Subject: Remote-controlled dredging crawler for culverts and tanks

We build cleaning equipment for drainage contractors, who order machines one at a time. We need a tracked dredging machine that works under water in culverts, ponds and settling tanks, so that nobody has to climb in. We expect to sell 60 a year. Each one will be repaired in its owner's yard, so wearing parts should be standard sizes.

It must drive through an opening 700 mm wide and 800 mm high, be no longer than 2.5 m, and hang from a 600 kg truck crane. It works 10 m deep (IP68), up to 50 m from the bank, in sludge of up to 60 °C. It should clean down to a hard floor, loosen packed sand, and send solids of up to 40 mm ashore through a 4 inch hose: 40 m³/h against 25 m of head.

It should travel at 15 m/min or more and handle 10 degree ramps. The digging end must rise at least 150 mm while carrying 30 kg of sludge and hose. Lines snag, and a pull of 3.5 kN on the tether must do no harm.

Our land station delivers oil at the machine at 16 MPa and 70 L/min, with separate return and drain hoses, plus wash water and 48 V at up to 240 W. We will fit whatever hose ends you specify, but crews must not be able to swap them. The operator stands on the bank with a radio console and needs to see the work. If the signal or cable is lost, everything must stop and stay put.

Our shop cuts, forms, welds, machines and paints metal. Around us we have foundries, forges, moulders, tube benders, gear cutters, heat treaters, platers and electronics assemblers, and the usual hydraulics and bearing dealers.

---

**What the opening and the oil allow**

Two limits shape this machine: a 700 mm opening and 70 L/min of oil. At 16 MPa that flow is 18.7 kW, and most of it must go to the slurry pump. I give the pump motor 53 L/min, the auger 11, the tracks 2 each and the lift 1.5, which makes 69.5. Full travel and full auger speed are for when the pump is off.

Oil drives everything. An electric pump motor would need a heavy watertight case at the nose, where weight hurts most. A 25 cm³ gear motor for the same duty weighs 4.4 kg.

The layout is a dry body over two tracks, with a hinged head in front. The head carries an auger in a hood, and the pump. A pump on the body would need a 4 inch suction hose flexing across the hinge, where 40 mm stones would lodge. On the head, a short fixed duct feeds it. The price is a heavy nose.

**Driving the auger from the middle**

The obvious place for the auger motor is the end of the shaft. But the hood is 560 wide and the motor 179 long: 739 mm, too wide. So the motor stands on the hood's roof and drives down through a bevel box between two flights of opposite hand, which bring sludge to the middle. The box leaves about 210 mm in the middle with no flight, and I accept that. Between the box and the trough there is 44 mm, and the grate openings behind are about 41 by 42, so a 40 mm stone passes.

The 200 cm³ motor gives 380 N·m stalled, or 380/0.12 = 3.2 kN at the flight's edge. The box is rated at 450 N·m. It hangs on the 40 mm shaft and its neck leans on a rubber bush, so the shaft keeps only two rigid supports, in the end caps.

A 450 HB edge under the auger meets a hard floor with the head 7 degrees down. The flights are then still 25 mm up, so the edge has to lift the last layer. Five 3 mm water jets on a bar above the hood loosen packed sand ahead of it.

**A pump that swallows stones**

A channel impeller is more efficient but must pass every stone between its vanes. I choose a vortex pump: the 220 mm impeller sits back in the casing's roof with 48 mm free below it. At 2,000 r/min its rim runs at 23 m/s, which I estimate gives 31 m of head with the outlet shut. The shaft gets 43 N·m × 209 rad/s = 9 kW. At 40 % efficiency against 25 m that is 3,600/(9,810 × 0.025) = 14.7 L/s, or 53 m³/h of water and about 44 of sludge at density 1.2.

The casing and impeller are the only castings, because their flow shapes would be poor as weldments. The casing is ductile iron with 10 mm walls and draft inside and out, over a replaceable wear plate. The impeller is 42CrMo4 hardened to 45 HRC. High-chromium iron would last longer in sand, but we cannot tap it.

**Tracks and lift**

Rubber tracks 150 wide on a 720 mm wheelbase put 460 × 9.81/0.216 = 21 kPa on the ground in air. Each sprocket sits straight on a 315 cm³ wheel motor, with the track's centre 38 mm from the mounting face. Rated torque is 550 N·m, or 4.8 kN at the 114.6 mm pitch radius. A 10 degree ramp asks for 490 × 9.81 × sin 10° = 0.83 kN from both tracks together. At a stall each pulls 5.6 kN and the idler takes twice that, 11 kN; its two 6206 bearings stand 22 kN static. The idler's fork slides on a 42 mm shank in two guides, so the tension screw only pushes.

Two 40/22 cylinders lift the head by pulling: 877 mm² × 16 MPa = 14 kN each. Their lever is shortest with the head right down, 82 mm, which gives 2.3 kN·m. Holding the loaded head takes about 0.5 kN·m, by estimate. The 55 mm stroke swings the head from 10 degrees down to 25 up, and the auger's axis rises 193 mm from level.

Each arm turns on two catalogue bronze bushes, 25 × 30 × 20, pressed in from the two ends of its boss. A single bush would have to be 47 long, which is no stock length. The 7 mm between the two takes the pin's grease. The arm joins its boss 17.5 mm off the middle, so at a cylinder's full 14 kN the outer bush can carry 14 × 31/27 = 16 kN, or 16,000/(25 × 20) = 32 MPa. That comes only at a stall, and solid bronze stands about 45 at rest.

**Keeping the body dry**

Standard valves and a driver board need a dry box. At 10 m the lid carries 0.098 MPa. Taken as 400 × 600 between screws and 8 mm thick, it sees about 120 MPa; at 5 mm it would see 305, too close to the 355 of S355. The flange is tapped blind, so no screw opens a leak path. A thick gasket takes up the weld's waves, and a spacer at each screw sets its squeeze.

The dry body floats the tail while the head pulls the nose down. A 20 kg steel bar under the boom's foot works against that, and also spreads the boom's load into the body rails. A 3.5 kN tether pull acts 255 mm above the deck: 0.89 kN·m. The foot is closed to a box, which keeps the stress near 80 MPa.

**Making it**

At 60 a year, plate parts are laser-cut, folded where needed and MAG-welded, mostly in S235 and S355. Wheels are turned from C45, and pins and shafts from 42CrMo4. Seal sleeves are hardened 420 stainless, because grit cuts a soft shaft under a lip. The head's motor mounts are machined aluminium. The cap seats and pivot bosses are bored after the head is welded, since welding moves them. Motors, cylinders, valves, bearings, lamps, camera and radio set are bought.

Pressure, return, drain and water each end at the boom in a different coupling, so none can be swapped. Hoses are 21 MPa tight-bend types, with slack for the head's full swing. The discharge hose must be lashed to the right, or the auger hoses meet it when the head rises. The umbilical plugs into a socket in the rear wall. After 50 m, 48 V at 5 A has dropped to about 42 V, which a converter turns into a steady 24 V.

**Order of assembly and service**

The undercarriage is welded, then fitted with rollers, idlers, motors and tracks. The body is leak-tested, painted and bolted on, and its valves go in through the lid. The head is built separately with its pump and pinned on, then come hoses, lamps and lid. In the yard the auger's end caps come off by hand after four screws, and bearings, pivot bushes and seals are catalogue sizes.

**Check against the brief**

- Opening: met, 610 wide and about 700 high with the head level and the console in the operator's hands. The discharge hose, bent back on a 400 mm radius, stands at about 740, under the 800 allowed.
- Length: met, about 2.22 m of 2.5.
- Crane: met. I budgeted 400 kg and the tally is about 460, so the budget is missed but the 600 kg limit holds.
- 10 m, IP68, 60 °C: to be tested, the electronics' heat above all. About 180 W of electric heat is freed inside the closed body, besides what the oil brings in, and how hot that gets in 60 °C sludge has to be worked out before release.
- 50 m range: met for voltage, as the converter takes 30 to 60 V; oil delivery depends on the station.
- Hard floor: met over the edge's 500 mm. The tracks reach 50 mm further out on each side, so those strips are left for the next pass. Along a wall the machine's 610 mm width keeps the edge 55 mm off, which is a miss: may that strip stay, or must hood and edge become the widest part, outside the auger's end caps?
- Packed sand: to be tested.
- 40 mm solids, 4 inch hose: met, 41 mm at the grate and a 102 mm spigot.
- 40 m³/h at 25 m: to be tested. The margin in thick sludge is small, and this is no bulk pump at low head. At density 1.2 it needs 36 % efficiency; below that, impeller and casing must be reshaped.
- Travel: met, 17 m/min with the pump off, against 15: 8 L/min/315 cm³ × 0.72 m = 18, less leakage.
- Ramps: to be tested. With head up and loaded I estimate it tips forward at 16 degrees in water and 13 in dense sludge.
- Lift: met, 193 mm with 30 kg, against 150.
- Tether: met for a pull straight back, about 80 MPa at the boom's foot against 355. Not met yet for a sideways pull, which twists the open part above it with 3.5 × 0.35 = 1.2 kN·m. Free to warp, that part would see about 750 MPa, so its sides must be stiffened or tied across, and the stress worked out again, before it is tested.
- Oil and 240 W: oil met, 69.5 of 70 L/min; power not shown. Five 30 W coils, two 12 W lamps and the 7 W camera take 181 W, and the cable loses 29 at 5 A. The 30 left must cover the board and the converter's losses, which have to be measured.
- Hose ends and radio console: met.
- View of the work: to be tested in clear water, missed in thick sludge. One camera with a ring light looks forward over the head, and thick sludge will blind it. The two lamps light only the way back. An imaging sonar sees through murky water, at many times a camera's price, but thick sludge with gas in it can blind that too: do you want one tried there before release?
- Stop on lost signal: the valves centre and counterbalance valves hold tracks and lift. The track motors leak slowly, so it may creep on a ramp: missed there until each track has a spring-applied brake that oil releases. The motors' backs stand 18 mm apart, so the brakes' room has to be worked out, and their hold tested.
- Yard repair: met for bearings, pivot bushes, seals, keys and screws; missed for the pump castings, wear plate, sprockets, track wheels, seal sleeves, gaskets, pins, flights and cutting edge, which are our own parts. They are shaped for this machine, so will you stock them as spares?
- 60 a year: these processes suit it, but the shop's hours for five machines a month aren't worked out yet.

The model that follows doesn't have the brakes or the stiffened boom yet. Its release waits for them, for the open sums and tests and for your answers; the one about the walls may change the head.

design.py (build123d, millimetres) builds the pieces and their assembly, and ends with product, the parts list, where each made piece names the folder of its shop programs. Its other words: bodies: what moves as one, the first standing still; joins: how the copies of a body hold; joints: a tree, each at 0 in the pose drawn; loops: pins that close a linkage; couples: gears, screws, belts and cables; rolls: how it runs on the floor; cables: drawn only; order: each copy with the way it comes from, and how far; show: about six seconds of the product at work; along: threaded on before the wire is fixed; digs: goes into the ground; yearly: how many are made in a year; spec: the ratings, loads, sizes and flows of such a product; drives: what moves each axis; tools: tool points with their payload. Part 1 of 5:

FILE: design.py
import math
from typing import NamedTuple

from build123d import *

# The hood points to -x, so the robot's left is -y. Copy 1 of a pair is the left one.

SIDES = (-1, 1)
UP, DOWN, FORE, AFT = (0, 0, 1), (0, 0, -1), (-1, 0, 0), (1, 0, 0)
LEAD_IN = 0.8
EDGE_BREAK = 0.4  # cut edges that a hand meets are broken so much before they are painted
WELD_GAP, SLIP, BEARING_GRIP, JIG_PLAY = 0.2, 0.04, 0.02, 0.25
COARSE = {3: 0.5, 5: 0.8, 6: 1, 8: 1.25, 10: 1.5, 12: 1.75, 16: 2, 20: 2.5}
FINE, SINK_D = 1.5, 14  # pitch of ports and glands; counterbore for M8
DOWEL, DOWEL_HOLE = (10, 30), 10.3
KEY_SEAT_DEPTH, KEY_TOP_PLAY = {6: 3.5, 7: 4, 8: 5}, 0.3  # DIN 6885, by the key's height; keys are h9 wide, and their flanks bear in JS9 keyways


class Bore(NamedTuple):
    """A drilled hole: where it enters, its way, the drill and its depth; then the thread or the reamer."""
    at: tuple
    way: tuple
    d: float
    depth: float
    tap: float = 0
    pitch: float = 0
    tap_depth: float = 0
    ream: float = 0
    through: bool = False


def tapped(at, way, size, depth, pitch=None, through=False):
    pitch = pitch or COARSE[size]
    return Bore(at, way, round(size - pitch + 0.01, 1), depth if through else depth + 2 * pitch, size, pitch, depth, through=through)


def plate_taps(points, t, size, pitch=None):
    return [tapped((x, y, t / 2), DOWN, size, t, pitch, through=True) for x, y in points]


def plate_reams(points, t, d):
    return [Bore((x, y, t / 2), DOWN, d - 0.3, t, ream=d, through=True) for x, y in points]


def polar(r, angle, x=0, y=0):
    return x + r * math.cos(math.radians(angle)), y + r * math.sin(math.radians(angle))


def bolt_circle(d, count, start=45):
    return [polar(d / 2, start + 360 * k / count) for k in range(count)]


def grid(xs, ys):
    return [(x, y) for x in xs for y in ys]


def both(*values):
    return [s * v for v in values for s in SIDES]


class Port(NamedTuple):
    """One size of hose fitting: ISO 9974 stud with a 1.5 pitch, the hose that it takes, its bonded seal."""
    thread: float
    stud: float
    flats: float
    tube: float
    ferrule: float
    length: float
    bore: float
    hose: float
    seal: tuple
    tail: float
    swivel: float


class Hub(NamedTuple):
    """What a wheel turns on: its bearings and seals, the width of its fork, and the bolts in its axle's ends."""
    bearing: tuple
    seal: tuple
    span: float
    bolt: float

    @property
    def half(self):
        return self.span / 2 - WHEEL_END_GAP

    @property
    def seat(self):
        return self.bearing[2] + self.seal[2] + 1

    @property
    def sleeve(self):
        return WHEEL_END_GAP - AXLE_PLAY / 2 + self.seal[2] + 1


SMALL = Port(14, 10, 19, 11, 18, 52, 7, 13, (14.7, 22, 1.5), 32, 48)
LARGE = Port(22, 12, 27, 19, 28, 70, 14, 22, (22.7, 30, 2), 38, 58)
GLAND_THREAD, GLAND_LENGTH = 16, 25

# ---------------------------------------------------------------- undercarriage
TRACK_Y, TRACK_W, TRACK_PITCH, TRACK_LINKS = 225, 150, 72, 30
WHEEL_R, CARCASS_R, WHEEL_Z = 104, 122, 138
TREAD_BASE, TREAD_TOP, TREAD_SKEW, EDGE_R, CORD_W = 50, 22, 9, 114, 84
GUIDE_H, GUIDE_FROM, GUIDE_TO, GUIDE_BASE, GUIDE_TIP, GUIDE_ROUND = 26, 14, 26, 32, 12, 7
TRACK_HOLE = (38, 26)
TEETH, SPROCKET_X, SPROCKET_T = 10, 254, 20
TOOTH_ROOT, TOOTH_TIP = 30, 15
SPROCKET_HOLES, SPROCKET_HOLE_D, SPROCKET_HOLE_CIRCLE = 5, 36, 140
PITCH_R = TEETH * TRACK_PITCH / (2 * math.pi)
WHEELBASE = (TRACK_LINKS - TEETH) * TRACK_PITCH / 2
IDLER_X = SPROCKET_X - WHEELBASE
HUB_D, HUB_FROM, HUB_TO = 64, -17, 33
MOTOR_SHAFT_D, MOTOR_KEY_W, MOTOR_KEY_L, MOTOR_KEY_TO = 32, 10, 45, 19.3  # DIN 6885 key 10 x 8 x 45

BEAM_W, BEAM_T, BEAM_BEND, BEAM_TOP, BEAM_BOTTOM = 100, 6, 8, 200, 58
BEAM_NOSE, BEAM_FRONT, BEAM_END = -325, -251, 70
BEAM_INSIDE = BEAM_W - 2 * BEAM_T
BEAM_WINDOW, BEAM_SEAM, BEAM_LEDGE = (-65, 31), 147, 28  # the window goes down to the seam, so that a spanner swings 35 degrees in it
TONGUE_TOP, TONGUE_BOTTOM, TONGUE_FLAT, TONGUE_ROOT = 180, 88, 20, 156
END_T, END_W, END_BOTTOM, END_TOP = 12, 120, 42, 226
MOTOR_PLATE_T, MOTOR_PLATE_R, MOTOR_FACE = 12, 80, 187
TRACK_MOTOR_PILOT, TRACK_MOTOR_FLANGE, TRACK_MOTOR_LENGTH = 100, 12, 178  # to suit the wheel motor that is ordered
TRACK_MOTOR_BOLTS = bolt_circle(124, 4)
TRACK_MOTOR_PORTS, TRACK_MOTOR_PAD = (142, 109), 42
MOTOR_PLATE_HOLES = plate_taps(TRACK_MOTOR_BOLTS, MOTOR_PLATE_T, 12)

ROLLER_X, ROLLER_R, RIM_W, WHEEL_HUB_D = (-167, -5), 55, 22, 54
ROLLER_Z, ROLLER_WAIST = WHEEL_Z - WHEEL_R + ROLLER_R, 2 * GUIDE_TO + 4
ROLLER_SLOT, ROLLER_MOUTH = 11, (52, 12)  # open below, so that a roller goes up into the beam with its bolts started
IDLER_WEB_D, IDLER_WEB_W, IDLER_HUB_D, IDLER_STEP = 168, 10, 80, 3
WHEEL_END_GAP, AXLE_PLAY, AXLE_COLLAR = 3, 0.3, 6
SHIELD_T, SHIELD_LAP = 2, 8  # a flange on each sleeve covers the seal and keeps grit off its lips
YOKE_T, YOKE_INSIDE, YOKE_NOSE_R, YOKE_TAIL = 8, 71, 34, -290
ROLLER_HUB = Hub((20, 42, 12), (25, 42, 7), BEAM_INSIDE, 10)  # 6004, in a hub full of grease
IDLER_HUB = Hub((30, 62, 16), (40, 62, 7), YOKE_INSIDE, 16)  # 6206: the two stand 22 kN, and a stalled track puts 11 on them
BRIDGE_X, BRIDGE_T, BRIDGE_BOTTOM = -329, 12, 100
ROD_Z, ROD_D, ROD_THREAD, ROD_L, ROD_TURNED, ROD_THREAD_L = 164, 42, 20, 385, 100, 92
GUIDE_X, THRUST_X, GUIDE_T, TAKE_UP = (-240, -80), 39, 10, 40  # two guides take the idler's moment, so the thread only pushes
GUIDE_DROP, THRUST_DROP = 38, 26

CROSS_X, CROSS_Z, CROSS_SIZE, CROSS_WALL = (-210, 36), 130, 50, 4
CROSS_HALF = TRACK_Y - BEAM_W / 2
KEEL_X, KEEL_Y, KEEL_L, KEEL_T, KEEL_BOTTOM, KEEL_FLANGE = sum(CROSS_X) / 2, 140, 400, 6, 110, 50
KEEL_BOLTS, RAIL_Y = both(70, 175), 115

# ---------------------------------------------------------------- body
BODY_L, BODY_W, FLOOR_Z, WALL_TOP, TUB_T, TUB_BEND, WALL_T = 650, 444, 318, 526, 5, 6, 8
WALL_X, WALL_Y, FLOOR_TOP = BODY_L / 2, BODY_W / 2, FLOOR_Z + TUB_T
FLANGE_T, FLANGE_W, FLANGE_CORNER, LID_T = 20, 40, 15, 8  # the flange stays as it is welded, and its blind holes are tapped from a jig afterwards
FLANGE_SIZE = (640, 440)  # it stands in from the walls, which leaves a corner for the weld
GASKET_T, GASKET_W, GASKET_EYE = 8, 14, (17, 30)  # the lid's flat gasket: its 2 of squeeze take up the flange's waves between two screws
LID_SPACER = (10.5, 16, 6)  # each screw draws the lid down onto one of these in the gasket's eye, so the lid follows the flange's warp
LID_Z = WALL_TOP + FLANGE_T + LID_SPACER[2]
LID_TOP = LID_Z + LID_T
LID_SCREW_X, LID_SCREW_Y = 300, 200
LID_SCREWS = grid([LID_SCREW_X * k / 5 for k in range(-5, 6, 2)], both(LID_SCREW_Y)) + grid(both(LID_SCREW_X), [LID_SCREW_Y * k / 2 for k in (-1, 0, 1)])
FLANGE_HOLES = [tapped((x, y, FLANGE_T / 2), DOWN, 10, 13.3)._replace(depth=15.6) for x, y in LID_SCREWS]
RAIL_W, RAIL_T, RAIL_FROM, RAIL_TO = 30, 20, -300, 650  # they run on under the boom's foot
RAIL_Z = FLOOR_Z - RAIL_T
BED_L, BED_W, BED_T = 325, 2 * RAIL_Y - RAIL_W, 40  # the boom stands on this bar between the rails, which also outweighs the head under water
KEEL_HOLES = [Bore((x, RAIL_Y - KEEL_Y, RAIL_Z), DOWN, 13.5 if x else DOWEL_HOLE, KEEL_T, through=True) for x in KEEL_BOLTS + [0]]
RAIL_HOLES = plate_taps([(KEEL_X + x, 0) for x in KEEL_BOLTS], RAIL_T, 12) + plate_reams([(KEEL_X, 0)], RAIL_T, DOWEL[0])
COVER_Y, COVER_T, CREASE_Z, COVER_POINT, COVER_FRONT_TOP, COVER_FRONT_LOW = 300, 3, 432, -390, -348, -335
SHOULDER_Z = CREASE_Z + COVER_Y - WALL_Y
RIB_T, RIB_X = 6, (-247, 320)

PIVOT, PIVOT_D = (-600, 325), 25
RAM_BASE, RAM_PIN_D = (-577, 417), 20
HORN_T, HORN_OUTER, HORN_INNER, HORN_TOP, HORN_CAP_T, HORN_CAP_FRONT = 10, 255, 196, 450, 12, -545
HORN_Y, HORN_GAP = (HORN_OUTER + HORN_INNER) / 2, HORN_OUTER - HORN_INNER - HORN_T
HORN_NOSE = [(HORN_CAP_FRONT, HORN_TOP, 20), (-607, 444, 22), (-612, 372, 40), (-648, 335, 30), (-640, 268, 15), (-555, 295, 200), (-468, 306, 200)]
HORN_BOTTOM = 306
HORN_WINDOW = [(-538, 402, 12), (-450, 414, 12), (-430, 352, 10), (-541, 340, 14)]
HORN_HOLES = plate_reams([PIVOT], HORN_T, PIVOT_D) + plate_reams([RAM_BASE], HORN_T, RAM_PIN_D)
FRONT_EYE_X = -410
CAMERA, CAMERA_D, CAMERA_L, CAMERA_PIVOT = (-477, -215, 520), 84, 100, 34  # it stands behind the valve post with the head right up
CAMERA_X = CAMERA[0] - CAMERA_PIVOT
CAMERA_BRACKET_T, CAMERA_BRACKET_W, CAMERA_SCREWS = 3, 26, both(10)
HORN_CAP_HOLES = plate_taps([(FRONT_EYE_X, 0)], HORN_CAP_T, 12) + plate_taps([(CAMERA_X, y) for y in CAMERA_SCREWS], HORN_CAP_T, 6)

# Ways through the walls as (y, z) and through the floor as (x, y)
PUMP_WAYS, AUGER_WAYS = [(-135, 460), (135, 455)], [(118, 502), (170, 502)]
LIFT_WAYS, FRONT_DRAIN_WAY, CAMERA_WAY = [(-168, 417), (-168, 375)], (84, 450), (-185, 495)
SUPPLY_WAYS, REAR_DRAIN_WAY = [(-62, 495), (0, 495)], (52, 495)
REAR_GLAND_WAYS, SOCKET_WAY = [(-60, 440), (60, 440)], (0, 410)  # the socket seals on the wall by the O-ring in its face, and its tail is dry
RELIEF_WAY, DRAIN_WAY = (-135, 425), (-30, 342)  # the drain is also the port for the leak test
FLOOR_WAYS = [(x, s * y) for s in SIDES for x, y in ((76, 56), (104, 76))]
FRONT_WALL_HOLES = plate_taps([CAMERA_WAY], WALL_T, GLAND_THREAD, FINE)
REAR_WALL_HOLES = plate_taps(REAR_GLAND_WAYS + [SOCKET_WAY], WALL_T, GLAND_THREAD, FINE) + plate_taps([RELIEF_WAY], WALL_T, LARGE.thread, FINE) + plate_taps([DRAIN_WAY], WALL_T, SMALL.thread, FINE)

DECK_T, DECK_Y, DECK_END, DECK_CORNER = 8, 158, 672, 65
DECK_TOP = FLOOR_Z + DECK_T
BOOM_KNEE, BOOM_RISE, BOOM_DEPTH, BOOM_W, BOOM_T, BOOM_FLOOR_T, BOOM_END = (650, 547), 20, 88, 90, 6, 4, 1007
BOOM_INSIDE = BOOM_W - 2 * BOOM_T
BOOM_FOOT, BOOM_CHIN, BOOM_SHIN, BOOM_HEEL = (611, 652), (52, 276), (628, 465), (662, 385)
BOOM_FRONT_H, BOOM_FRONT_INSET = 92, 2  # a plate closes the foot to a box
BOOM_CAP, BOOM_CAP_T, BOOM_CAP_BEND, BOOM_FLAP, BOOM_FLAP_DEPTH = (172, 338), 4, 5, (212, 318), 48
BOOM_LIP, BOOM_LIP_TURN = 24, 25  # the cap's rear edge is turned up
BOOM_BOLTS, BOOM_BOLT_DROP, BOOM_CAP_HOLES, BOOM_STRAP = (228, 304), 30, (208, 285), (18, 2)
COUPLING_AT, COUPLING_T, COUPLING_DROPS = 250, 8, (20, 64)  # pressure over return, with room for a socket on each
SERVICE, SERVICE_DROOP, SERVICE_WAYS = (975, 598), 20, [(84, 0), (84, -50)]  # water over drain, square to where the sleeve dives behind the cap
SERVICE_LAND, SERVICE_FOOT = 22, -37
# No hose fits another's coupler. Flat-face couplings to ISO 16028 as (nose, flats, length)
PRESSURE_NIPPLE, DRAIN_NIPPLE, RETURN_SOCKET = (27, 36, 70), (19.7, 27, 60), (42, 36, 80)  # sizes 16, 10 and 16
CLAW_D, CLAW_SPAN, CLAW_L = 54, 40, 34  # the water's claw coupling, 40 between its lugs
SHACKLE_D = 10  # the tether's strain wire is shackled to the holes in the boom's tip


def on_boom(along, up):
    return polar(up, BOOM_RISE + 90, *polar(along, BOOM_RISE, *BOOM_KNEE))


BOOM_SIDE_HOLES = plate_taps([on_boom(x, -BOOM_BOLT_DROP) for x in BOOM_BOLTS], BOOM_T, 6)

LAMP_X, LAMP_Y, LAMP_Z, LAMP_PIVOT, LAMP_SPAN, LAMP_RIM_D, LAMP_L = 443, 170, 512, 44, 128, 162, 86
LAMP_GLAND = -28
LUG_L, LUG_T, LUG_Z, LUG_BOLTS, REAR_EYE, LAMP_ARM_T = 62, 20, 480, (20, 48), 34, 4
LUG_HOLES = plate_taps([(REAR_EYE, 0)], LUG_T, 12) + [tapped((x, s * LAMP_SPAN / 2, 0), (0, -s, 0), 8, 15) for x in LUG_BOLTS for s in SIDES]

PIPE_D, PIPE_WALL, PIPE_BEND = 22, 2.5, 55
PIPE_Y, PIPE_Z, PIPE_FRONT, PIPE_KINK, PIPE_REAR, PIPE_REAR_Y, PIPE_REAR_Z, PIPE_TEE = 272, 520, -362, 20, 422, 240, 540, 16
PIPE_CLAMP_X, CLAMP_T, PIPE_CLAMP_L, PIPE_CLAMP_SCREWS, CLAMP_GAP = -40, 20, 54, both(19), 1
PIPE_CLAMP_H, PIPE_CLAMP_SKIRT = 17, 7
COLLAR_X, COLLAR_D, COLLAR_WALL, COLLAR_L = -95, 26.9, 2.3, 14
PIPE_STAND_H = (PIPE_Y - WALL_Y + PIPE_Z - SHOULDER_Z) / math.sqrt(2)

# Valve bank. Faces to ISO 4401-03-02.
BANK_X, BANK_L, BANK_W, BANK_H, BOSS_D, BOSS_H, STATION_PITCH = -95, 290, 106, 98, 30, 14, 50
BANK_TOP = FLOOR_TOP + BOSS_H + BANK_H
STATIONS = dict(zip(("lift", "left", "right", "pump", "auger"), (STATION_PITCH * k for k in range(-2, 3))))
VALVE_SCREWS = [(-15.5, -21.5), (-16.25, 19), (16.25, 19), (15.5, -21.5)]
VALVE_PT, VALVE_AB, VALVE_PORT_D = 10.4, 8.75, 7.5
GALLERY_Y, GALLERY_DROP, GALLERY_SLANT, PORT_ROWS = 22, 80, 13, (16, 58)
BANK_BOLTS = grid(both(135), both(44))  # 6.5 of wall stands between each and the thread of a gallery's port
BANK_PORTS = {"lift": (SMALL, [(-1, 0), (-1, 1)]), "left": (SMALL, [(-1, 0), (-1, 1)]), "right": (SMALL, [(1, 0), (1, 1)]),
              "pump": (LARGE, [(-1, 0), (1, 0)]), "auger": (LARGE, [(1, 0), (1, 1)])}  # side and row of each work port
SANDWICH_H, VALVE_BODY, VALVE_GRIP, COIL_D, COIL_L, PLUG = 40, (46, 70, 48), 40, 44, 60, 28
TRAY, TRAY_SIZE, TRAY_T, TRAY_SCREWS, POST_D = (200, 115, 445), (170, 126), 2, grid(both(77), both(52)), 16
BOARD_SIZE, BOARD_T, BOARD_SCREWS, BOARD_LIFT = (140, 120), 1.6, grid(both(65), both(55)), 10
PLUG_X, PLUG_PITCH = 62, 11
COIL_PLUGS, LAMP_PLUGS, LEAK_PLUG = [(-PLUG_X, PLUG_PITCH * k) for k in range(-4, 5)], [(PLUG_X, 14), (PLUG_X, 25)], (-8, -52)
CONVERTER_PLUG, SUPPLY_PLUG, CAMERA_PLUG = (PLUG_X, -38), (PLUG_X, -10), (PLUG_X, 41)
CONVERTER, CONVERTER_SIZE, CONVERTER_EAR_T, CONVERTER_SCREWS = (200, -125), (130, 100, 42), 3, grid(both(75), [0])
LEAK_SWITCH, LEAK_SWITCH_H = (250, -25), 45
BOSSES = [(BANK_X + x, y) for x, y in BANK_BOLTS] + [(CONVERTER[0] + x, CONVERTER[1] + y) for x, y in CONVERTER_SCREWS] + [LEAK_SWITCH]
POST_H = TRAY[2] - FLOOR_TOP
TRAY_HOLES = plate_reams(BOARD_SCREWS, TRAY_T, 4.2)


def bank_holes():
    """Valve screws, work ports and galleries, measured from the middle of the top face."""
    holes = [Bore((x, y, 0), DOWN, 9, BANK_H, through=True) for x, y in BANK_BOLTS]
    for name, x in STATIONS.items():
        size, ports = BANK_PORTS[name]
        holes += [tapped((x + u, v, 0), DOWN, 5, 12) for u, v in VALVE_SCREWS]
        same_side = ports[0][0] == ports[1][0]
        for k, (s, row) in enumerate(ports):
            y, drop = (-s if same_side and k else s) * VALVE_AB, PORT_ROWS[row]
            holes += [Bore((x, y, 0), DOWN, VALVE_PORT_D, drop + 3), tapped((x, s * BANK_W / 2, -drop), (0, -s, 0), size.thread, size.stud + 2.5, FINE),
                      Bore((x, s * BANK_W / 2, -drop), (0, -s, 0), VALVE_PORT_D, BANK_W / 2 - s * y + 1)]
        for s in SIDES:
            way = (0, s * math.sin(math.radians(GALLERY_SLANT)), -math.cos(math.radians(GALLERY_SLANT)))
            holes.append(Bore((x - s * VALVE_PT, 0, 0), way, VALVE_PORT_D, GALLERY_DROP))
    return holes + [tapped((e * BANK_L / 2, s * GALLERY_Y, -GALLERY_DROP), (-e, 0, 0), LARGE.thread, LARGE.stud + 3, FINE)._replace(depth=BANK_L / 2 + 2) for e in SIDES for s in SIDES]


BANK_HOLES = bank_holes()

# ---------------------------------------------------------------- head
# Head sizes run from the auger's axis: u back along the hood's roof, s up the motors' axis.
AUGER, LEAN, LIFT_RANGE = (-1028, 196), 30, [-10, 25]  # at -7 the cutting edge meets a hard floor, at -10 the flights cut down to the tracks' level
LEANING, ROOFWISE, UNDER = ([polar(1, angle - LEAN)[0], 0, polar(1, angle - LEAN)[1]] for angle in (90, 0, -90))


def on_head(u, s):
    return polar(s, 90 - LEAN, *polar(u, -LEAN, *AUGER))


AUGER_D, AUGER_PITCH, FLIGHT_T, FLIGHTS = 240, 150, 8, 2  # half turns a side
HOOD_Y, CHEEK_T, SHELL_T = 280, 8, 6
HOOD_INSIDE = HOOD_Y - CHEEK_T
HOOD_SIDE = [(-1168, 70, 3), (-960, 70, 70), (-880, 160, 90), (-878, 285, 70), (-1037, 378, 6)]
TROUGH_R, TROUGH_FROM, TROUGH_TO = AUGER_D / 2 + 4, 90 - LEAN, -72  # rolled about the auger's axis, so that no stone gets under a flight
ROOF_S, ROOF_FRONT, HOOD_SOLE = TROUGH_R + SHELL_T, -100, 78
GRATE_ROWS, GRATE_SWEEP, GRATE_W, GRATE_Y = (-60, -38), 19, 42, both(24, 72)  # between the flights' inner ends; passes 40 mm solids
NECK_D, NECK_PLAY, NECK_SWEEP = 100, 3, 26  # the bevel box's neck, and its window in the roof
BLADE_L, BLADE_W, BLADE_T, BLADE_SLOPE, BLADE_BEVEL, BLADE_LAND = 500, 46, 8, 35, 35, 1.5  # its edge lies behind the auger's axis
SKID_T, SKID_WAIST, SKID_END, SKID_Y, SKID_END_Y = 5, -776, -590, 205, 125
SKID_FRONT = AUGER[0] + math.sqrt(ROOF_S ** 2 - (AUGER[1] - HOOD_SOLE) ** 2)
DUCT_Y, DUCT_T, DUCT_FROM, DUCT_END = 110, 5, 62, 385
HEAD_DECK_T, HEAD_DECK = 8, [(-84, -64, 6), (54, -64, 10), (54, -118, 10), (104, -174, 10), (146, -174, 10), (330, -146, 30), (410, -116, 20), (410, 116, 20), (236, 160, 60),
                             (80, 208, 12), (10, 176, 12), (0, 64, 10), (-84, 64, 6)]
DECK_S = ROOF_S + HEAD_DECK_T

ARM_T, ARM_Y, ARM_NOSE_R, ARM_BOSS_D, ARM_END_R, BUSH_D = 10, 243, 24, 48, 35, 30
ARM_BOSS_L, BUSH_L, BUSH_GRIP = HORN_GAP - 4, 20, 0.04
BUSH_Y = HORN_GAP / 2 - 1 - BUSH_L / 2  # two catalogue bushes to a boss, each 1 proud of its end; the pin's grease comes out between them
ROD_PIN = on_head(-48, 168)
ROD_EYE_W = 22
ROD_LUG_Y = 2 * HORN_Y - ARM_Y
ARM_FOOT = [on_head(-92, ROOF_S), (*on_head(-66, 192), ARM_NOSE_R - 2), (*on_head(-30, 192), ARM_NOSE_R)]
ARM_TOP, ARM_BELLY, ARM_HEEL = [(-918, 328, 80), (-830, 310, 120), (-665, 324, 60)], [(-643, 268, 150), (-776, 226, 250)], polar(ROOF_S, -12, *AUGER)
ARM_HOLES = plate_reams([ROD_PIN], ARM_T, RAM_PIN_D)
ARM_BOSS_BORE = plate_reams([(0, 0)], ARM_BOSS_L, BUSH_D)  # both bosses are bored and reamed in line in the welded head
BUSH_BORE = plate_reams([(0, 0)], BUSH_L, PIVOT_D)  # a catalogue bush closes to this as it is pressed in, H8, and needs no reamer
PIN_PLAY, PIN_FLOAT, PIN_HEAD, PIN_HEAD_T, PIN_WASHER = 0.06, 0.5, 12, 5, (10.5, 30, 2.5)
PIN_FLAT, PIN_STOP = 2, (10, 24, 6)  # a flat on each pin's head lies against a welded stop, so that it turns in its bush only
RAM_L = math.dist(RAM_BASE, ROD_PIN)
RAM_SLOPE = math.degrees(math.atan2(RAM_BASE[1] - ROD_PIN[1], RAM_BASE[0] - ROD_PIN[0]))
RAM_D, RAM_ROD, RAM_BARREL, RAM_PORTS, RAM_PORT_H, RAM_EYE_D = 50, 22, (52, 298), (85, 245), 34, 38

FLIGHT_RISE, FLIGHT_SWEEP, FLIGHT_FROM, FLIGHT_START = 8.35, 179, 4, 255  # leaves a root gap for the butt weld
DRUM_D, DRUM_WALL, DRUM_FROM, DRUM_L = 88.9, 4, 103, 167
DRUM_PLUG_D = DRUM_D - 2 * DRUM_WALL - 2 * WELD_GAP
SHAFT_D, AUGER_KEY, AUGER_HUB_D, AUGER_HUB_L, HUB_RIM, HUB_PLUG = 40, (12, 8, 80), 60, 72, 3, 10
AUGER_KEY_Y = [0] + both(140)  # a key in the bevel box and one in each hub
DRUM_END_L, DRUM_END_RECESS, DRUM_END_NOTCH = 22, 11, (20, 25)  # its recess laps over the cap's spigot as a labyrinth; the key passes the notch
CIRCLIP, CIRCLIP_GROOVE = (37.5, 48, 1.75), 1.85  # DIN 471
CIRCLIP_Y = DRUM_FROM + DRUM_L - DRUM_END_RECESS + 0.2
BEARING_6205, CAP_SEAL = (25, 52, 15), (35, 52, 7)
CAP_D, CAP_T, CAP_SPIGOT, CAP_SPIGOT_L, CAP_SEAT, CAP_GREASE_ROOM, CAP_SINK = 105, 22, 62, 14, 24, 6, 10
CAP_SCREWS = bolt_circle(82, 4)
CAP_FLOOR = CAP_SEAT - CAP_SPIGOT_L
AUGER_FLOAT, JOURNAL_PLAY = 0.5, 0.02  # the bearings slide on their journals, so that a cap comes off by hand
BEARING_Y = HOOD_Y + CAP_FLOOR - BEARING_6205[2]
SLEEVE_Y, SLEEVE_SEAT, JOURNAL_Y = HOOD_Y - CAP_SPIGOT_L - 1, 30, BEARING_Y - AUGER_FLOAT
CAP_HOLES = [Bore((x, y, CAP_T), DOWN, 9, CAP_T, through=True) for x, y in CAP_SCREWS]
CAP_GREASE_WAY = tapped((0, CAP_D / 2, CAP_FLOOR + CAP_GREASE_ROOM / 2), (0, -1, 0), 6, 8)._replace(depth=32)  # grease goes through the bearing and out under the seal's lips
HOOD_SIDE_HOLES = plate_taps([(AUGER[0] + x, AUGER[1] + y) for x, y in CAP_SCREWS], CHEEK_T, 8)

# The bevel box hangs on the auger's shaft, and its neck leans on a rubber bush in the torque block. Mitre gears module 6, 20 teeth: 7.5 kN at a stall.
# The gears' tips are 128.5 across and lie 56 from where the axes meet, so barrel and shoulder hold them behind 8 of wall with 3 to spare.
BOX_D, BOX_W, BOX_SLEEVE, BOX_INPUT_D, BOX_PILOT = 160, 160, 60, 54, 62
BOX_SHOULDER, BOX_BOSS_D, BOX_SPAN = (152, 76, 100), 120, 196  # the shoulder round the input gear, its height and the end of its cone; the bosses of the output's bearings
BLOCK_U, BLOCK_W, BLOCK_H, BLOCK_BOLTS, TORQUE_BUSH = (-84, 60), 124, 47, grid((-72, -50), both(51)), (NECK_D - 2, 112, 25)
TIP_ROOM = 10  # holes in the roof under the block's bolts
BLOCK_HOLES = [Bore((x, y, BLOCK_H), DOWN, 9, BLOCK_H, through=True) for x, y in BLOCK_BOLTS]
SAE_A_PILOT, SAE_A_CIRCLE, SAE_B_PILOT, SAE_B_CIRCLE = 82.55, 106.4, 101.6, 146  # SAE J744 sizes A and B
STAND_S, STAND_D, STAND_EAR_D, STAND_H, STAND_RECESS, STAND_SINK = DECK_S + BLOCK_H + 2, 120, 30, 30, 10, (17.5, 10.5)
STAND_SCREWS, AUGER_MOTOR_BOLTS = bolt_circle(82, 4), bolt_circle(SAE_B_CIRCLE, 2, 0)
STAND_HOLES = ([Bore((x, y, STAND_H - STAND_RECESS), DOWN, 11, STAND_H - STAND_RECESS, through=True) for x, y in STAND_SCREWS]
               + [tapped((x, y, STAND_H), DOWN, 12, STAND_H, through=True) for x, y in AUGER_MOTOR_BOLTS])
AUGER_MOTOR_S, AUGER_MOTOR_D, AUGER_MOTOR_L, MOTOR_FLANGE_T = STAND_S + STAND_H, 116, 179, 14
AUGER_PORT_Z, AUGER_PORT_Y, AUGER_PAD = 55, 20, 48

# Vortex pump, inside. The impeller lies back in the casing's roof, and solids pass under it.
# Its rim runs at 23 m/s: 31 m of head shut, 25 m at about 55 m3/h.
PUMP_U, WEAR_T, EYE_D = 250, 8, 104
FREE_PASSAGE, ROOM_R, NOZZLE_W, NOZZLE_MOUTH, OUTLET_R, OUTLET_ANGLE = 48, 116, 100, (90, 54), 194, 143
VOLUTE_S, VOLUTE_H, VOLUTE_ROOM, VOLUTE_WALL, VOLUTE_RIM, VOLUTE_LUG_H, VOLUTE_LUG_R, DRAFT, SPOT_FACE = DECK_S + WEAR_T, 108, 90, 10, 4, 19, 15, 1.5, (18, 2)
ROOM_DRAFT = 2  # more than the outside's, so that the wall thickens toward the roof and is fed from the risers there
OUTLET, NOZZLE_END, LUG_CIRCLE_R = polar(OUTLET_R, OUTLET_ANGLE), OUTLET_R + NOZZLE_W / 2, ROOM_R + VOLUTE_WALL + VOLUTE_LUG_R
VOLUTE_BOLTS = [polar(LUG_CIRCLE_R, OUTLET_ANGLE + a) for a in both(42, 100, 153)] + [polar(NOZZLE_END + VOLUTE_WALL + VOLUTE_LUG_R, OUTLET_ANGLE)]
VOLUTE_DOWELS = [polar(LUG_CIRCLE_R, OUTLET_ANGLE + a) for a in both(126)]
OUTLET_FLANGE_W, OUTLET_FLANGE_T, OUTLET_CIRCLE = 120, 10, 132
SPIGOT_D, SPIGOT_BORE, SPIGOT_H = 102, 92, 130  # for a 4 inch hose, which is lashed to the eye bolts
HOUSING_S, HOUSING_H, HOUSING_D, FOOT_D, FOOT_T, FOOT_SPIGOT, HEAD_T = VOLUTE_S + VOLUTE_H, 164, 88, 148, 10, 90, 14
FOOT_BOLTS, BELL_SCREWS = bolt_circle(134, 4), bolt_circle(104, 4)
LUG_TOP = VOLUTE_LUG_H + SPOT_FACE[1]
VOLUTE_HOLES = [Bore((x, y, LUG_TOP), DOWN, d, LUG_TOP, through=True) for points, d in ((VOLUTE_BOLTS, 11), (VOLUTE_DOWELS, DOWEL_HOLE)) for x, y in points] + [
    tapped((x, y, VOLUTE_H), DOWN, 8, 12) for x, y in FOOT_BOLTS + [polar(OUTLET_CIRCLE / 2, OUTLET_ANGLE + 45 + 90 * k, *OUTLET) for k in range(4)]]
HEAD_DECK_HOLES = (plate_taps(BLOCK_BOLTS, HEAD_DECK_T, 8) + plate_taps([(PUMP_U + x, y) for x, y in VOLUTE_BOLTS], HEAD_DECK_T, 10)
                   + plate_reams([(PUMP_U + x, y) for x, y in VOLUTE_DOWELS], HEAD_DECK_T, DOWEL[0]))
IMPELLER_D, VANES, VANE_FROM, VANE_TO, VANE_H, VANE_T, SHROUD_T, BACK_VANE_H = 220, 8, 40, 102, 26, 8, 10, 3  # back vanes take the pressure off the shroud and throw sand away from the seal
IMPELLER_HUB_D, IMPELLER_HUB, IMPELLER_SEAT, PUMP_KEY = 48, (12, 52), 24, (8, 7, 32)
IMPELLER_Z = FREE_PASSAGE - VOLUTE_H
SEAL_SHAFT_D, SEAL_L, SEAL_SEAT, SEAL_HEAD_D, SEAL_POCKET = 28, 42.5, (43, 8), 42, 62  # EN 12756, 28 mm, fitted length L1K from the impeller's hub to the floor of the seat
SEAL_S = IMPELLER_Z + IMPELLER_HUB[1] + SEAL_L - SEAL_SEAT[1]
OIL_ROOM_D, OIL_PLUG_Z, OIL_PLUG_FACE, LIP_SEAL = 56, 49, (22, 1.5), (SEAL_SHAFT_D, 62, 7)  # barrier oil between the face seal and the lip seal
BEARING_3306, BEARING_6306, LOWER_BEARING, UPPER_BEARING = (30, 72, 30.2), (30, 72, 19), 70, 136  # 1.5 kN of thrust and 1 kN across: over 30000 h
END_FLOAT, HUB_DRAW, RING_SLIDE = 0.2, 1, 0.02  # the outer rings slide in an H7 bore; the shaft ends short of the hub's face, so that the bolt clamps it
FOOT_RING, BELL_RING, RING_RECESS = (FOOT_SPIGOT, 3), (BEARING_6306[1], 3), (8, 2.4)  # O-rings as bore and cord, squeezed a fifth in a recess so much wider and so deep
OUTLET_GASKET_T, OUTLET_GAP = 2, 1.6
OIL_PORT = tapped((HOUSING_D / 2 - OIL_PLUG_FACE[1], 0, OIL_PLUG_Z), FORE, SMALL.thread, SMALL.stud + 3, FINE)
HOUSING_HOLES = [Bore((x, y, FOOT_T), DOWN, 9, FOOT_T, through=True) for x, y in FOOT_BOLTS] + [tapped((x, y, HOUSING_H), DOWN, 8, HEAD_T, through=True) for x, y in BELL_SCREWS]
BELL_S, BELL_H, BELL_D, BELL_BORE, BELL_FLOOR, BELL_RIM_D, BELL_RIM_T, BELL_SINK = HOUSING_S + HOUSING_H, 92, 120, 67, 10, 132, 32, 15
PUMP_MOTOR_BOLTS = bolt_circle(SAE_A_CIRCLE, 2, 90)
BELL_HOLES = [Bore((x, y, BELL_H), DOWN, 9, BELL_H, through=True) for x, y in BELL_SCREWS] + [tapped((x, y, BELL_H), DOWN, 10, 24) for x, y in PUMP_MOTOR_BOLTS]
COUPLING_D, COUPLING_HUB_L, COUPLING_GAP, COUPLING_SET, COUPLING_BORE, COUPLING_KEY = 65, 35, 20, 18, 20, (6, 6, 28)  # jaw coupling, size 28
COUPLING_Z = UPPER_BEARING + BEARING_6306[2] + 2
PUMP_SHAFT_TOP = COUPLING_Z + COUPLING_HUB_L - 1
PUMP_MOTOR_S, PUMP_MOTOR_BODY, PUMP_PORT_Z, PUMP_DRAIN_Z = BELL_S + BELL_H, (116, 84, 82), 48, 66

JET_U, JET_S, JET_D, JET_WALL, JET_L, JET_BRACKET_Y = -120, 270, 26.9, 3.2, 400, 117
JET_COLLAR_D, JET_COLLAR_L = 33.7, 22  # of the next size of pipe, round the thread at each end
JET_AIM = -90  # down past the roof's edge, to the ground before the auger
JET_CLAMP_L, JET_CLAMP_H, JET_SCREWS = 90, 18, both(26)
JET_BRACKET = [(-98, ROOF_S), (-42, ROOF_S), (-42, 232, 20), (JET_U + JET_CLAMP_L / 2, JET_S - CLAMP_GAP, 3),
               (JET_U - JET_CLAMP_L / 2, JET_S - CLAMP_GAP, 3), (JET_U - JET_CLAMP_L / 2, 250, 8), (-122, 236, 20), (-98, 200, 30)]
JET_BRACKET_EYE = (-74, 220, 24)
JET_BRACKET_HOLES = [tapped((JET_U + u, JET_S - CLAMP_GAP, 0), (0, -1, 0), 8, 13) for u in JET_SCREWS]
JET_HOLES = ([Bore((JET_D / 2, 0, z), FORE, 3, JET_WALL + 1, through=True) for z in (-160, -80, 0, 80, 160)]
             + [tapped((0, 0, s * JET_L / 2), (0, 0, -s), LARGE.thread, LARGE.stud + 3, FINE) for s in SIDES])  # jets
LOCK_VALVE, LOCK_VALVE_SIZE, LOCK_VALVE_TILT, LOCK_PORTS, LOCK_SCREWS = (-700, -134, 515), (66, 44, 56), 35, both(14), both(13)
LOCK_POST_T, LOCK_POST_U, LOCK_POST_W = 12, 125, 30

# ---------------------------------------------------------------- console
CONSOLE, CONSOLE_BASE, CONSOLE_BODY, CONSOLE_WAIST, CONSOLE_H = (2, 28), (214, 150), (258, 170), 50, 112
PANEL_SIZE, PANEL_T, LEVER_X, LEVER_Y = (232, 160), 12, both(50, 84), 5
GUARD_BOW, GUARD_W = [(123, -6), (131, 45), (116, 98)], 24  # foot, belly and top of a guard's inner face
STRAP_BAR_D, STRAP_X = 12, (-62, 56)
MONITOR_SIZE, MONITOR_AT, MONITOR_TILT = (194, 122, 22), (10, 50, 158), 12
SCREEN_SIZE, SCREEN_UP, SCREEN_SINK = (172, 96), 65, 4
STRAP_W, STRAP_T = 40, 2.5
CONSOLE_SEAM, PAD_T, PAD_STITCHES = 62, 16, 7


# ================================================================ sketches and features
def outline(points):
    """A closed outline through corners (x, y) or (x, y, radius)."""
    if sum(a[0] * b[1] - a[1] * b[0] for a, b in zip(points, points[1:] + points[:1])) < 0:
        points = points[::-1]
    with BuildSketch() as sketch:
        Polygon(*[p[:2] for p in points], align=None)
        for x, y, r in (p for p in points if len(p) > 2):
            fillet(sketch.vertices().sort_by_distance((x, y, 0))[0], r)
    return sketch.sketch


def mirrored(half):
    """An outline that is symmetric about X, from its upper half."""
    return half + [(p[0], -p[1], *p[2:]) for p in reversed(half)]


def folded(line, t, r):
    """The section of a bent sheet: line is one face, and the metal lies to its right."""
    ways = [(Vector(*b) - Vector(*a)).normalized() for a, b in zip(line, line[1:])]
    face, back = [], []
    for point, a, b in zip(line, ways[:1] + ways, ways + ways[-1:]):
        side = Vector(a.Y + b.Y, -a.X - b.X) * (t / (1 + a.dot(b)))
        turn = a.cross(b).Z
        radii = [(), ()] if abs(turn) < 1e-9 else [(r,), (r + t,)] if turn > 0 else [(r + t,), (r,)]
        face.append((*point, *radii[0]))
        back.append((point[0] + side.X, point[1] + side.Y, *radii[1]))
    return outline(face + back[::-1])


def stepped(start, outside, inside=(), lead=LEAD_IN):
    """The half section of a turned piece on Z: steps (diameter, end) from start, every outer corner chamfered."""
    def run(steps):
        ends = [start] + [z for _, z in steps]
        return [(d / 2, z) for (d, _), pair in zip(steps, zip(ends, ends[1:])) for z in pair]
    ring, points = run(outside) + run(inside or [(0, outside[-1][1])])[::-1], []
    for a, b, c in zip(ring[-1:] + ring, ring, ring[1:] + ring[:1]):
        u, v = Vector(*a) - Vector(*b), Vector(*c) - Vector(*b)
        least = min(u.length, v.length)
        size = least if least <= 0.5 else min(lead, 0.4 * least)
        sharp = not lead or b[0] == 0 or v.cross(u).Z < 0
        points += [b] if sharp else [tuple(Vector(*b) + w.normalized() * size)[:2] for w in (u, v)]
    return Plane.XZ * outline([p for p, q in zip(points, points[1:] + points[:1]) if math.dist(p, q) > 1e-6])


def drill(part, holes):
    """Takes drilled, tapped and reamed holes out of the part being built."""
    tools = []
    for h in holes:
        r, wide = h.d / 2, max(h.d, h.tap, h.ream) / 2
        if h.through:
            section = [(0, -1), (wide, -1), (wide, h.depth), (0, h.depth)]
        else:
            thread = [(wide, h.tap_depth), (r, h.tap_depth)] if h.tap else []
            section = [(0, -1), (wide, -1), *thread, (r, h.depth), (0, h.depth + r / math.tan(math.radians(59)))]
        face = Face(Wire.make_polygon([(x, 0, z) for x, z in section]))
        tools.append(Solid.revolve(face, 360, Axis.Z).moved(facing(h.at, h.way)))
    part.part = part.part.cut(*tools)


def circles(points, d):
    with BuildSketch() as sketch:
        with Locations(*points):
            Circle(d / 2)
    return sketch.sketch


def hexagon(flats, z=0):
    with BuildSketch(Plane.XY.offset(z)) as sketch:
        RegularPolygon(flats / 2, 6, major_radius=False)
    return sketch.sketch


def keyed(d, w, to):
    """A bore with a keyway toward +X."""
    with BuildSketch() as sketch:
        Circle(d / 2)
        Rectangle(to, w, align=(Align.MIN, Align.CENTER))
    return sketch.sketch


def key_seat(key, d, z):
    """The outline of a key that lies at z on the +X side of a shaft, on the floor of its seat."""
    with BuildSketch(Plane.YZ.offset(key_floor(key, d))) as sketch:
        with Locations((0, z)):
            SlotOverall(key[2], key[0], rotation=90)
    return sketch.sketch


def key_floor(key, d):
    return d / 2 - KEY_SEAT_DEPTH[key[1]]


def key_top(key, d):
    return key_floor(key, d) + key[1] + KEY_TOP_PLAY


def facing(at, z, x=None):
    return Location(Plane(origin=at, z_dir=z, x_dir=x))


def upright(y, x=0, z=0):
    """Stands a plate lengthwise: its X is x, its Y is z."""
    return facing((x, y, z), (0, -1, 0), AFT)


def across(x, y=0, z=0):
    """Stands a plate crosswise: its X is y, its Y is z."""
    return facing((x, y, z), AFT, (0, 1, 0))


def outward(side, x, y, z, toward=AFT):
    """A place on one side, with Z pointing out of that side."""
    return facing((x, side * y, z), (0, side, 0), toward)


LOW = (Align.CENTER, Align.CENTER, Align.MIN)
HIGH = (Align.CENTER, Align.CENTER, Align.MAX)


# ================================================================ undercarriage
def track_place(s):
    """A place s along the pitch line from under the sprocket: X along the track, Y outward from the wheels' centre line."""
    half_turn = math.pi * PITCH_R
    if s < WHEELBASE:
        return Pos(-s, 0) * Rot(0, 0, 180)
    if s < WHEELBASE + half_turn:
        return Pos(-WHEELBASE, 0) * Rot(0, 0, 180 - math.degrees((s - WHEELBASE) / PITCH_R))
    if s < 2 * WHEELBASE + half_turn:
        return Pos(s - 2 * WHEELBASE - half_turn, 0)
    return Rot(0, 0, -math.degrees((s - 2 * WHEELBASE - half_turn) / PITCH_R))

def make_track():
    links = [TRACK_PITCH * k for k in range(TRACK_LINKS)]
    root, inner = EDGE_R - 5, TRACK_HOLE[1] / 2 + 2
    treads = []
    for s in SIDES:
        with BuildPart() as tread:
            for r, length, inset in ((root, TREAD_BASE, 0), (WHEEL_Z + 1, TREAD_TOP, 3)):
                with BuildSketch(Plane.XZ.offset(-r)):
                    add(outline([(TREAD_SKEW * e + f * length / 2, s * z) for e, f, z in (
                        (-1, -1, inner + inset), (-1, 1, inner + inset), (1, 1, TRACK_W / 2 - 1 - inset), (1, -1, TRACK_W / 2 - 1 - inset))]))
            loft()
        treads += [tread.part.moved(track_place(at + (s > 0) * TRACK_PITCH / 2)) for at in links]
    with BuildPart() as guide:
        with BuildSketch(*[Plane.XY.offset(z) for z in (GUIDE_FROM, -GUIDE_TO)]):
            add(outline([(-GUIDE_BASE / 2, WHEEL_R + 3), (GUIDE_BASE / 2, WHEEL_R + 3), (GUIDE_TIP / 2, WHEEL_R - GUIDE_H, GUIDE_ROUND), (-GUIDE_TIP / 2, WHEEL_R - GUIDE_H, GUIDE_ROUND)]))
        extrude(amount=GUIDE_TO - GUIDE_FROM)
    with BuildPart() as part:
        for r, wide in ((EDGE_R, TRACK_W), (CARCASS_R, CORD_W)):
            with BuildSketch():
                with Locations((-WHEELBASE / 2, 0)):
                    SlotCenterToCenter(WHEELBASE, 2 * r)
                    SlotCenterToCenter(WHEELBASE, 2 * WHEEL_R, mode=Mode.SUBTRACT)
            extrude(amount=wide / 2, both=True)
        with Locations(*[track_place(at + TRACK_PITCH / 2) * Pos(0, PITCH_R) for at in links]):
            Box(TRACK_HOLE[0], 40, TRACK_HOLE[1], mode=Mode.SUBTRACT)
        add(treads + [solid.moved(track_place(at)) for at in links for solid in guide.solids()])
        with BuildSketch():
            with Locations((-WHEELBASE / 2, 0)):
                SlotCenterToCenter(WHEELBASE, 2 * WHEEL_Z)
        extrude(amount=TRACK_W, both=True, mode=Mode.INTERSECT)
    return part.part


def make_sprocket():
    root = WHEEL_R - 0.1
    with BuildPart() as part:
        with BuildSketch() as wheel:
            Circle(root)
            with PolarLocations(0, TEETH):
                add(outline(mirrored([(root - 3, TOOTH_ROOT / 2), (CARCASS_R, TOOTH_TIP / 2, 4)])))
            fillet(wheel.vertices().filter_by(lambda v: abs(math.hypot(v.X, v.Y) - root) < 0.01 and abs(v.Y) > 1), 5)
            Circle(HUB_D / 2 + WELD_GAP, mode=Mode.SUBTRACT)
            add(circles(bolt_circle(SPROCKET_HOLE_CIRCLE, SPROCKET_HOLES, -90), SPROCKET_HOLE_D), mode=Mode.SUBTRACT)
        extrude(amount=SPROCKET_T / 2, both=True)
    return part.part


def make_sprocket_hub():
    with BuildPart() as part:
        revolve(stepped(HUB_FROM, [(HUB_D + 12, -SPROCKET_T / 2), (HUB_D, HUB_TO - 8), (HUB_D - 12, HUB_TO)], [(MOTOR_SHAFT_D, HUB_TO)]), Axis.Z)
        extrude(keyed(MOTOR_SHAFT_D - 1, MOTOR_KEY_W, MOTOR_KEY_TO), HUB_TO + 1, both=True, mode=Mode.SUBTRACT)
    return part.part


def beam_wall(top, end=BEAM_END):
    """A side of the track beam, with the tongue that guides the idler's yoke and the slots for the rollers."""
    wide, high = ROLLER_MOUTH
    with BuildSketch() as sketch:
        add(outline([(BEAM_NOSE, TONGUE_TOP), (BEAM_NOSE + TONGUE_FLAT, TONGUE_TOP), (BEAM_FRONT, TONGUE_ROOT), (BEAM_FRONT, top), (end, top),
                     (end, BEAM_BOTTOM), (BEAM_FRONT, BEAM_BOTTOM), (BEAM_NOSE + TONGUE_FLAT, TONGUE_BOTTOM), (BEAM_NOSE, TONGUE_BOTTOM)]))
        with Locations(*[Pos(x, ROLLER_Z) * Rot(0, 0, -90) for x in ROLLER_X]):
            Circle(ROLLER_SLOT / 2, mode=Mode.SUBTRACT)
            add(outline(mirrored([(0, ROLLER_SLOT / 2), (ROLLER_Z - BEAM_BOTTOM - high, ROLLER_SLOT / 2, 8), (ROLLER_Z - BEAM_BOTTOM, wide / 2)])), mode=Mode.SUBTRACT)
    return sketch.sketch


def make_left_beam():
    with BuildPart() as part:
        section = folded([(-BEAM_W / 2, BEAM_SEAM), (-BEAM_W / 2, BEAM_TOP), (BEAM_W / 2 - BEAM_T / 2, BEAM_TOP)], BEAM_T, BEAM_BEND)
        extrude(Plane.YZ.offset(BEAM_FRONT) * section, BEAM_END - BEAM_FRONT, dir=AFT)
        with BuildSketch(Plane.XY.offset(BEAM_SEAM)):  # window over the tension nuts
            add(outline([(BEAM_WINDOW[0], BEAM_LEDGE, 6), (BEAM_WINDOW[1], BEAM_LEDGE, 6), (BEAM_WINDOW[1], -BEAM_W), (BEAM_WINDOW[0], -BEAM_W)]))
        extrude(amount=BEAM_TOP, mode=Mode.SUBTRACT)
        with Locations((BEAM_WINDOW[1], -BEAM_W / 2, BEAM_BOTTOM)):  # behind the window its side goes right down, and the wall butts against it
            Box(BEAM_END - BEAM_WINDOW[1], BEAM_T, BEAM_SEAM - BEAM_BOTTOM, align=Align.MIN)
    return part.part


def make_right_beam():
    with BuildPart() as part:
        add(make_left_beam().mirror(Plane.XZ))
    return part.part


def make_beam_web():
    with BuildPart() as part:
        extrude(beam_wall(BEAM_TOP - BEAM_T), BEAM_T / 2, both=True)
    return part.part


def make_beam_wall():
    with BuildPart() as part:
        extrude(beam_wall(BEAM_SEAM, BEAM_WINDOW[1]), BEAM_T / 2, both=True)
    return part.part


def make_beam_end():
    notch, low, high = GUIDE_TO + 4, WHEEL_Z - WHEEL_R + GUIDE_H + 4, WHEEL_Z + WHEEL_R - GUIDE_H - 6
    half = [(notch, low, 4), (notch, END_BOTTOM), (END_W / 2, END_BOTTOM, 6), (END_W / 2, END_TOP, 6), (notch, END_TOP), (notch, high, 4)]
    with BuildPart() as part:
        with BuildSketch():
            add(outline(half + [(-p[0], *p[1:]) for p in reversed(half)]))
            add(circles([(0, ROD_Z)], ROD_THREAD + 4), mode=Mode.SUBTRACT)
        extrude(amount=END_T / 2, both=True)
    return part.part


def make_motor_plate():
    front = BEAM_END + END_T - SPROCKET_X
    with BuildPart() as part:
        with BuildSketch():
            add(outline(mirrored([(front, MOTOR_PLATE_R), (MOTOR_PLATE_R, MOTOR_PLATE_R, MOTOR_PLATE_R - 5)])))
            Circle(TRACK_MOTOR_PILOT / 2 + WELD_GAP, mode=Mode.SUBTRACT)
        extrude(amount=MOTOR_PLATE_T / 2, both=True)
        drill(part, MOTOR_PLATE_HOLES)
    return part.part


def beam_bulkhead(hole, drop):
    half, top = BEAM_INSIDE / 2, BEAM_TOP - BEAM_T
    with BuildPart() as part:
        with BuildSketch():
            add(outline([(-half, ROD_Z - drop), (half, ROD_Z - drop), (half, top, BEAM_BEND), (-half, top, BEAM_BEND)]))
            add(circles([(0, ROD_Z)], hole), mode=Mode.SUBTRACT)
        extrude(amount=GUIDE_T / 2, both=True)
    return part.part


def make_rod_guide():
    return beam_bulkhead(ROD_D + 0.8, GUIDE_DROP)


def make_thrust_plate():
    return beam_bulkhead(ROD_THREAD + 2, THRUST_DROP)


def make_yoke_cheek():
    top, bottom, tail = TONGUE_TOP + 6 - WHEEL_Z, TONGUE_BOTTOM + 2 - WHEEL_Z, YOKE_TAIL - IDLER_X
    waist, nose = BRIDGE_X - IDLER_X - BRIDGE_T, YOKE_NOSE_R
    with BuildPart() as part:
        with BuildSketch():
            add(outline([(-nose, nose - 6, 22), (waist, top, 20), (BEAM_NOSE - IDLER_X, top), (tail, top - 22, 6), (tail, bottom, 6), (waist, bottom, 20), (-nose, -nose - 4, 28)]))
            Circle(IDLER_HUB.bolt / 2 + 0.5, mode=Mode.SUBTRACT)
        extrude(amount=YOKE_T / 2, both=True)
    return part.part


def make_yoke_bridge():
    half = YOKE_INSIDE / 2
    with BuildPart() as part:
        with BuildSketch():
            add(outline([(-half, BRIDGE_BOTTOM), (half, BRIDGE_BOTTOM), (half, BEAM_TOP + 6, 8), (-half, BEAM_TOP + 6, 8)]))
            add(circles([(0, ROD_Z)], ROD_D + 2 * WELD_GAP), mode=Mode.SUBTRACT)
        extrude(amount=BRIDGE_T / 2, both=True)
    return part.part


def make_tension_rod():
    with BuildPart() as part:
        revolve(stepped(0, [(ROD_D, ROD_L - ROD_TURNED), (ROD_THREAD, ROD_L)], lead=1.5), Axis.Z)
    return part.part


def wheel_bore(hub):
    seat_d = hub.bearing[1] - BEARING_GRIP
    return [(seat_d, hub.seat - hub.half), (hub.bearing[1] - 6, hub.half - hub.seat), (seat_d, hub.half)]


def idler_blank():
    half = IDLER_HUB.half
    with BuildPart() as part:
        revolve(stepped(-half, [(IDLER_HUB_D, -RIM_W / 2), (2 * WHEEL_R, RIM_W / 2), (IDLER_HUB_D, half)], wheel_bore(IDLER_HUB)), Axis.Z)
    return part.part


def make_idler():
    with BuildPart() as part:
        add(idler_blank())
        for s in SIDES:
            with BuildSketch(Plane.XY.offset(s * IDLER_WEB_W / 2)):
                Circle(IDLER_WEB_D / 2)
                Circle(IDLER_HUB_D / 2 + IDLER_STEP, mode=Mode.SUBTRACT)
            extrude(amount=s * RIM_W, mode=Mode.SUBTRACT)
    return part.part


def make_roller():
    half = ROLLER_HUB.half
    with BuildPart() as part:
        revolve(stepped(-half, [(2 * ROLLER_R, -ROLLER_WAIST / 2), (WHEEL_HUB_D, ROLLER_WAIST / 2), (2 * ROLLER_R, half)], wheel_bore(ROLLER_HUB)), Axis.Z)
    return part.part


def axle_taps(hub):
    return [tapped((0, 0, s * (hub.span - AXLE_PLAY) / 2), (0, 0, -s), hub.bolt, 20) for s in SIDES]


def axle(hub):
    end, collar, d = (hub.span - AXLE_PLAY) / 2, hub.half - hub.seat, hub.bearing[0]
    with BuildPart() as part:
        revolve(stepped(-end, [(d, -collar), (d + AXLE_COLLAR, collar), (d, end)], lead=0.5), Axis.Z)
        drill(part, axle_taps(hub))
    return part.part


def make_idler_axle():
    return axle(IDLER_HUB)


def make_roller_axle():
    return axle(ROLLER_HUB)


def seal_sleeve(hub):
    with BuildPart() as part:
        revolve(stepped(0, [(hub.seal[1] + SHIELD_LAP, SHIELD_T), (hub.seal[0], hub.sleeve)], [(hub.bearing[0] + 0.15, hub.sleeve)], lead=0.4), Axis.Z)
    return part.part


def make_seal_sleeve():
    return seal_sleeve(ROLLER_HUB)


def make_idler_sleeve():
    return seal_sleeve(IDLER_HUB)


def make_cross_member():
    with BuildPart() as part:
        with BuildSketch():
            RectangleRounded(CROSS_SIZE, CROSS_SIZE, 2 * CROSS_WALL)
            RectangleRounded(CROSS_SIZE - 2 * CROSS_WALL, CROSS_SIZE - 2 * CROSS_WALL, CROSS_WALL, mode=Mode.SUBTRACT)
        extrude(amount=CROSS_HALF, both=True)
        drill(part, CROSS_VENT)
    return part.part


CROSS_VENT = [Bore((0, -CROSS_SIZE / 2, 0), (0, 1, 0), 6, CROSS_WALL + 1, through=True)]


def make_keel():
    seat, half = CROSS_SIZE / 2 + WELD_GAP, (CROSS_X[1] - CROSS_X[0]) / 2
    with BuildPart() as part:
        extrude(Plane.YZ * folded([(-KEEL_FLANGE, RAIL_Z), (0, RAIL_Z), (0, KEEL_BOTTOM)], KEEL_T, BEAM_BEND), KEEL_L / 2, both=True)
        with BuildSketch(Plane.XZ):
            for x in both(half):
                add(outline([(x - seat, 0), (x + seat, 0), (x + seat, CROSS_Z + CROSS_SIZE / 2, 2 * CROSS_WALL), (x - seat, CROSS_Z + CROSS_SIZE / 2, 2 * CROSS_WALL)]))
            with Locations((0, (RAIL_Z + KEEL_BOTTOM) / 2)):
                SlotOverall(150, 80)
        extrude(amount=2 * KEEL_T, both=True, mode=Mode.SUBTRACT)
        drill(part, KEEL_HOLES)
    return part.part


# ================================================================ body
def make_tub():
    with BuildPart() as part:
        extrude(Plane.YZ * folded([(WALL_Y, WALL_TOP), (WALL_Y, FLOOR_Z), (-WALL_Y, FLOOR_Z), (-WALL_Y, WALL_TOP)], TUB_T, TUB_BEND), WALL_X - WALL_T, both=True)
        extrude(circles(FLOOR_WAYS, SMALL.thread + 0.5), WALL_TOP, mode=Mode.SUBTRACT)
    return part.part


def make_front_wall():
    ear = HORN_OUTER - HORN_T / 2
    half = [(ear, FLOOR_Z), (ear, HORN_TOP), (WALL_Y, HORN_TOP), (WALL_Y, WALL_TOP)]
    with BuildPart() as part:
        with BuildSketch():
            add(outline(half + [(-y, z) for y, z in reversed(half)]))
            add(circles(PUMP_WAYS + AUGER_WAYS + [FRONT_DRAIN_WAY], LARGE.thread + 0.5), mode=Mode.SUBTRACT)
            add(circles(LIFT_WAYS, SMALL.thread + 0.5), mode=Mode.SUBTRACT)
        extrude(amount=WALL_T / 2, both=True)
        drill(part, FRONT_WALL_HOLES)
    return part.part


def make_rear_wall():
    with BuildPart() as part:
        with BuildSketch():
            add(outline([(-WALL_Y, FLOOR_Z, TUB_T + TUB_BEND), (WALL_Y, FLOOR_Z, TUB_T + TUB_BEND), (WALL_Y, WALL_TOP), (-WALL_Y, WALL_TOP)]))
            add(circles(SUPPLY_WAYS + [REAR_DRAIN_WAY], LARGE.thread + 0.5), mode=Mode.SUBTRACT)
        extrude(amount=WALL_T / 2, both=True)
        drill(part, REAR_WALL_HOLES)
    return part.part


def make_lid_flange():
    with BuildPart() as part:
        with BuildSketch():
            RectangleRounded(*FLANGE_SIZE, 3)
            RectangleRounded(BODY_L - 2 * FLANGE_W, BODY_W - 2 * FLANGE_W, FLANGE_CORNER, mode=Mode.SUBTRACT)
        extrude(amount=FLANGE_T / 2, both=True)
        drill(part, FLANGE_HOLES)
    return part.part


def make_lid_gasket():
    with BuildPart() as part:
        with BuildSketch():
            Rectangle(2 * LID_SCREW_X + GASKET_W, 2 * LID_SCREW_Y + GASKET_W)
            Rectangle(2 * LID_SCREW_X - GASKET_W, 2 * LID_SCREW_Y - GASKET_W, mode=Mode.SUBTRACT)
            add(circles(LID_SCREWS, GASKET_EYE[1]))
            add(circles(LID_SCREWS, GASKET_EYE[0]), mode=Mode.SUBTRACT)
        extrude(amount=GASKET_T / 2, both=True)
    return part.part
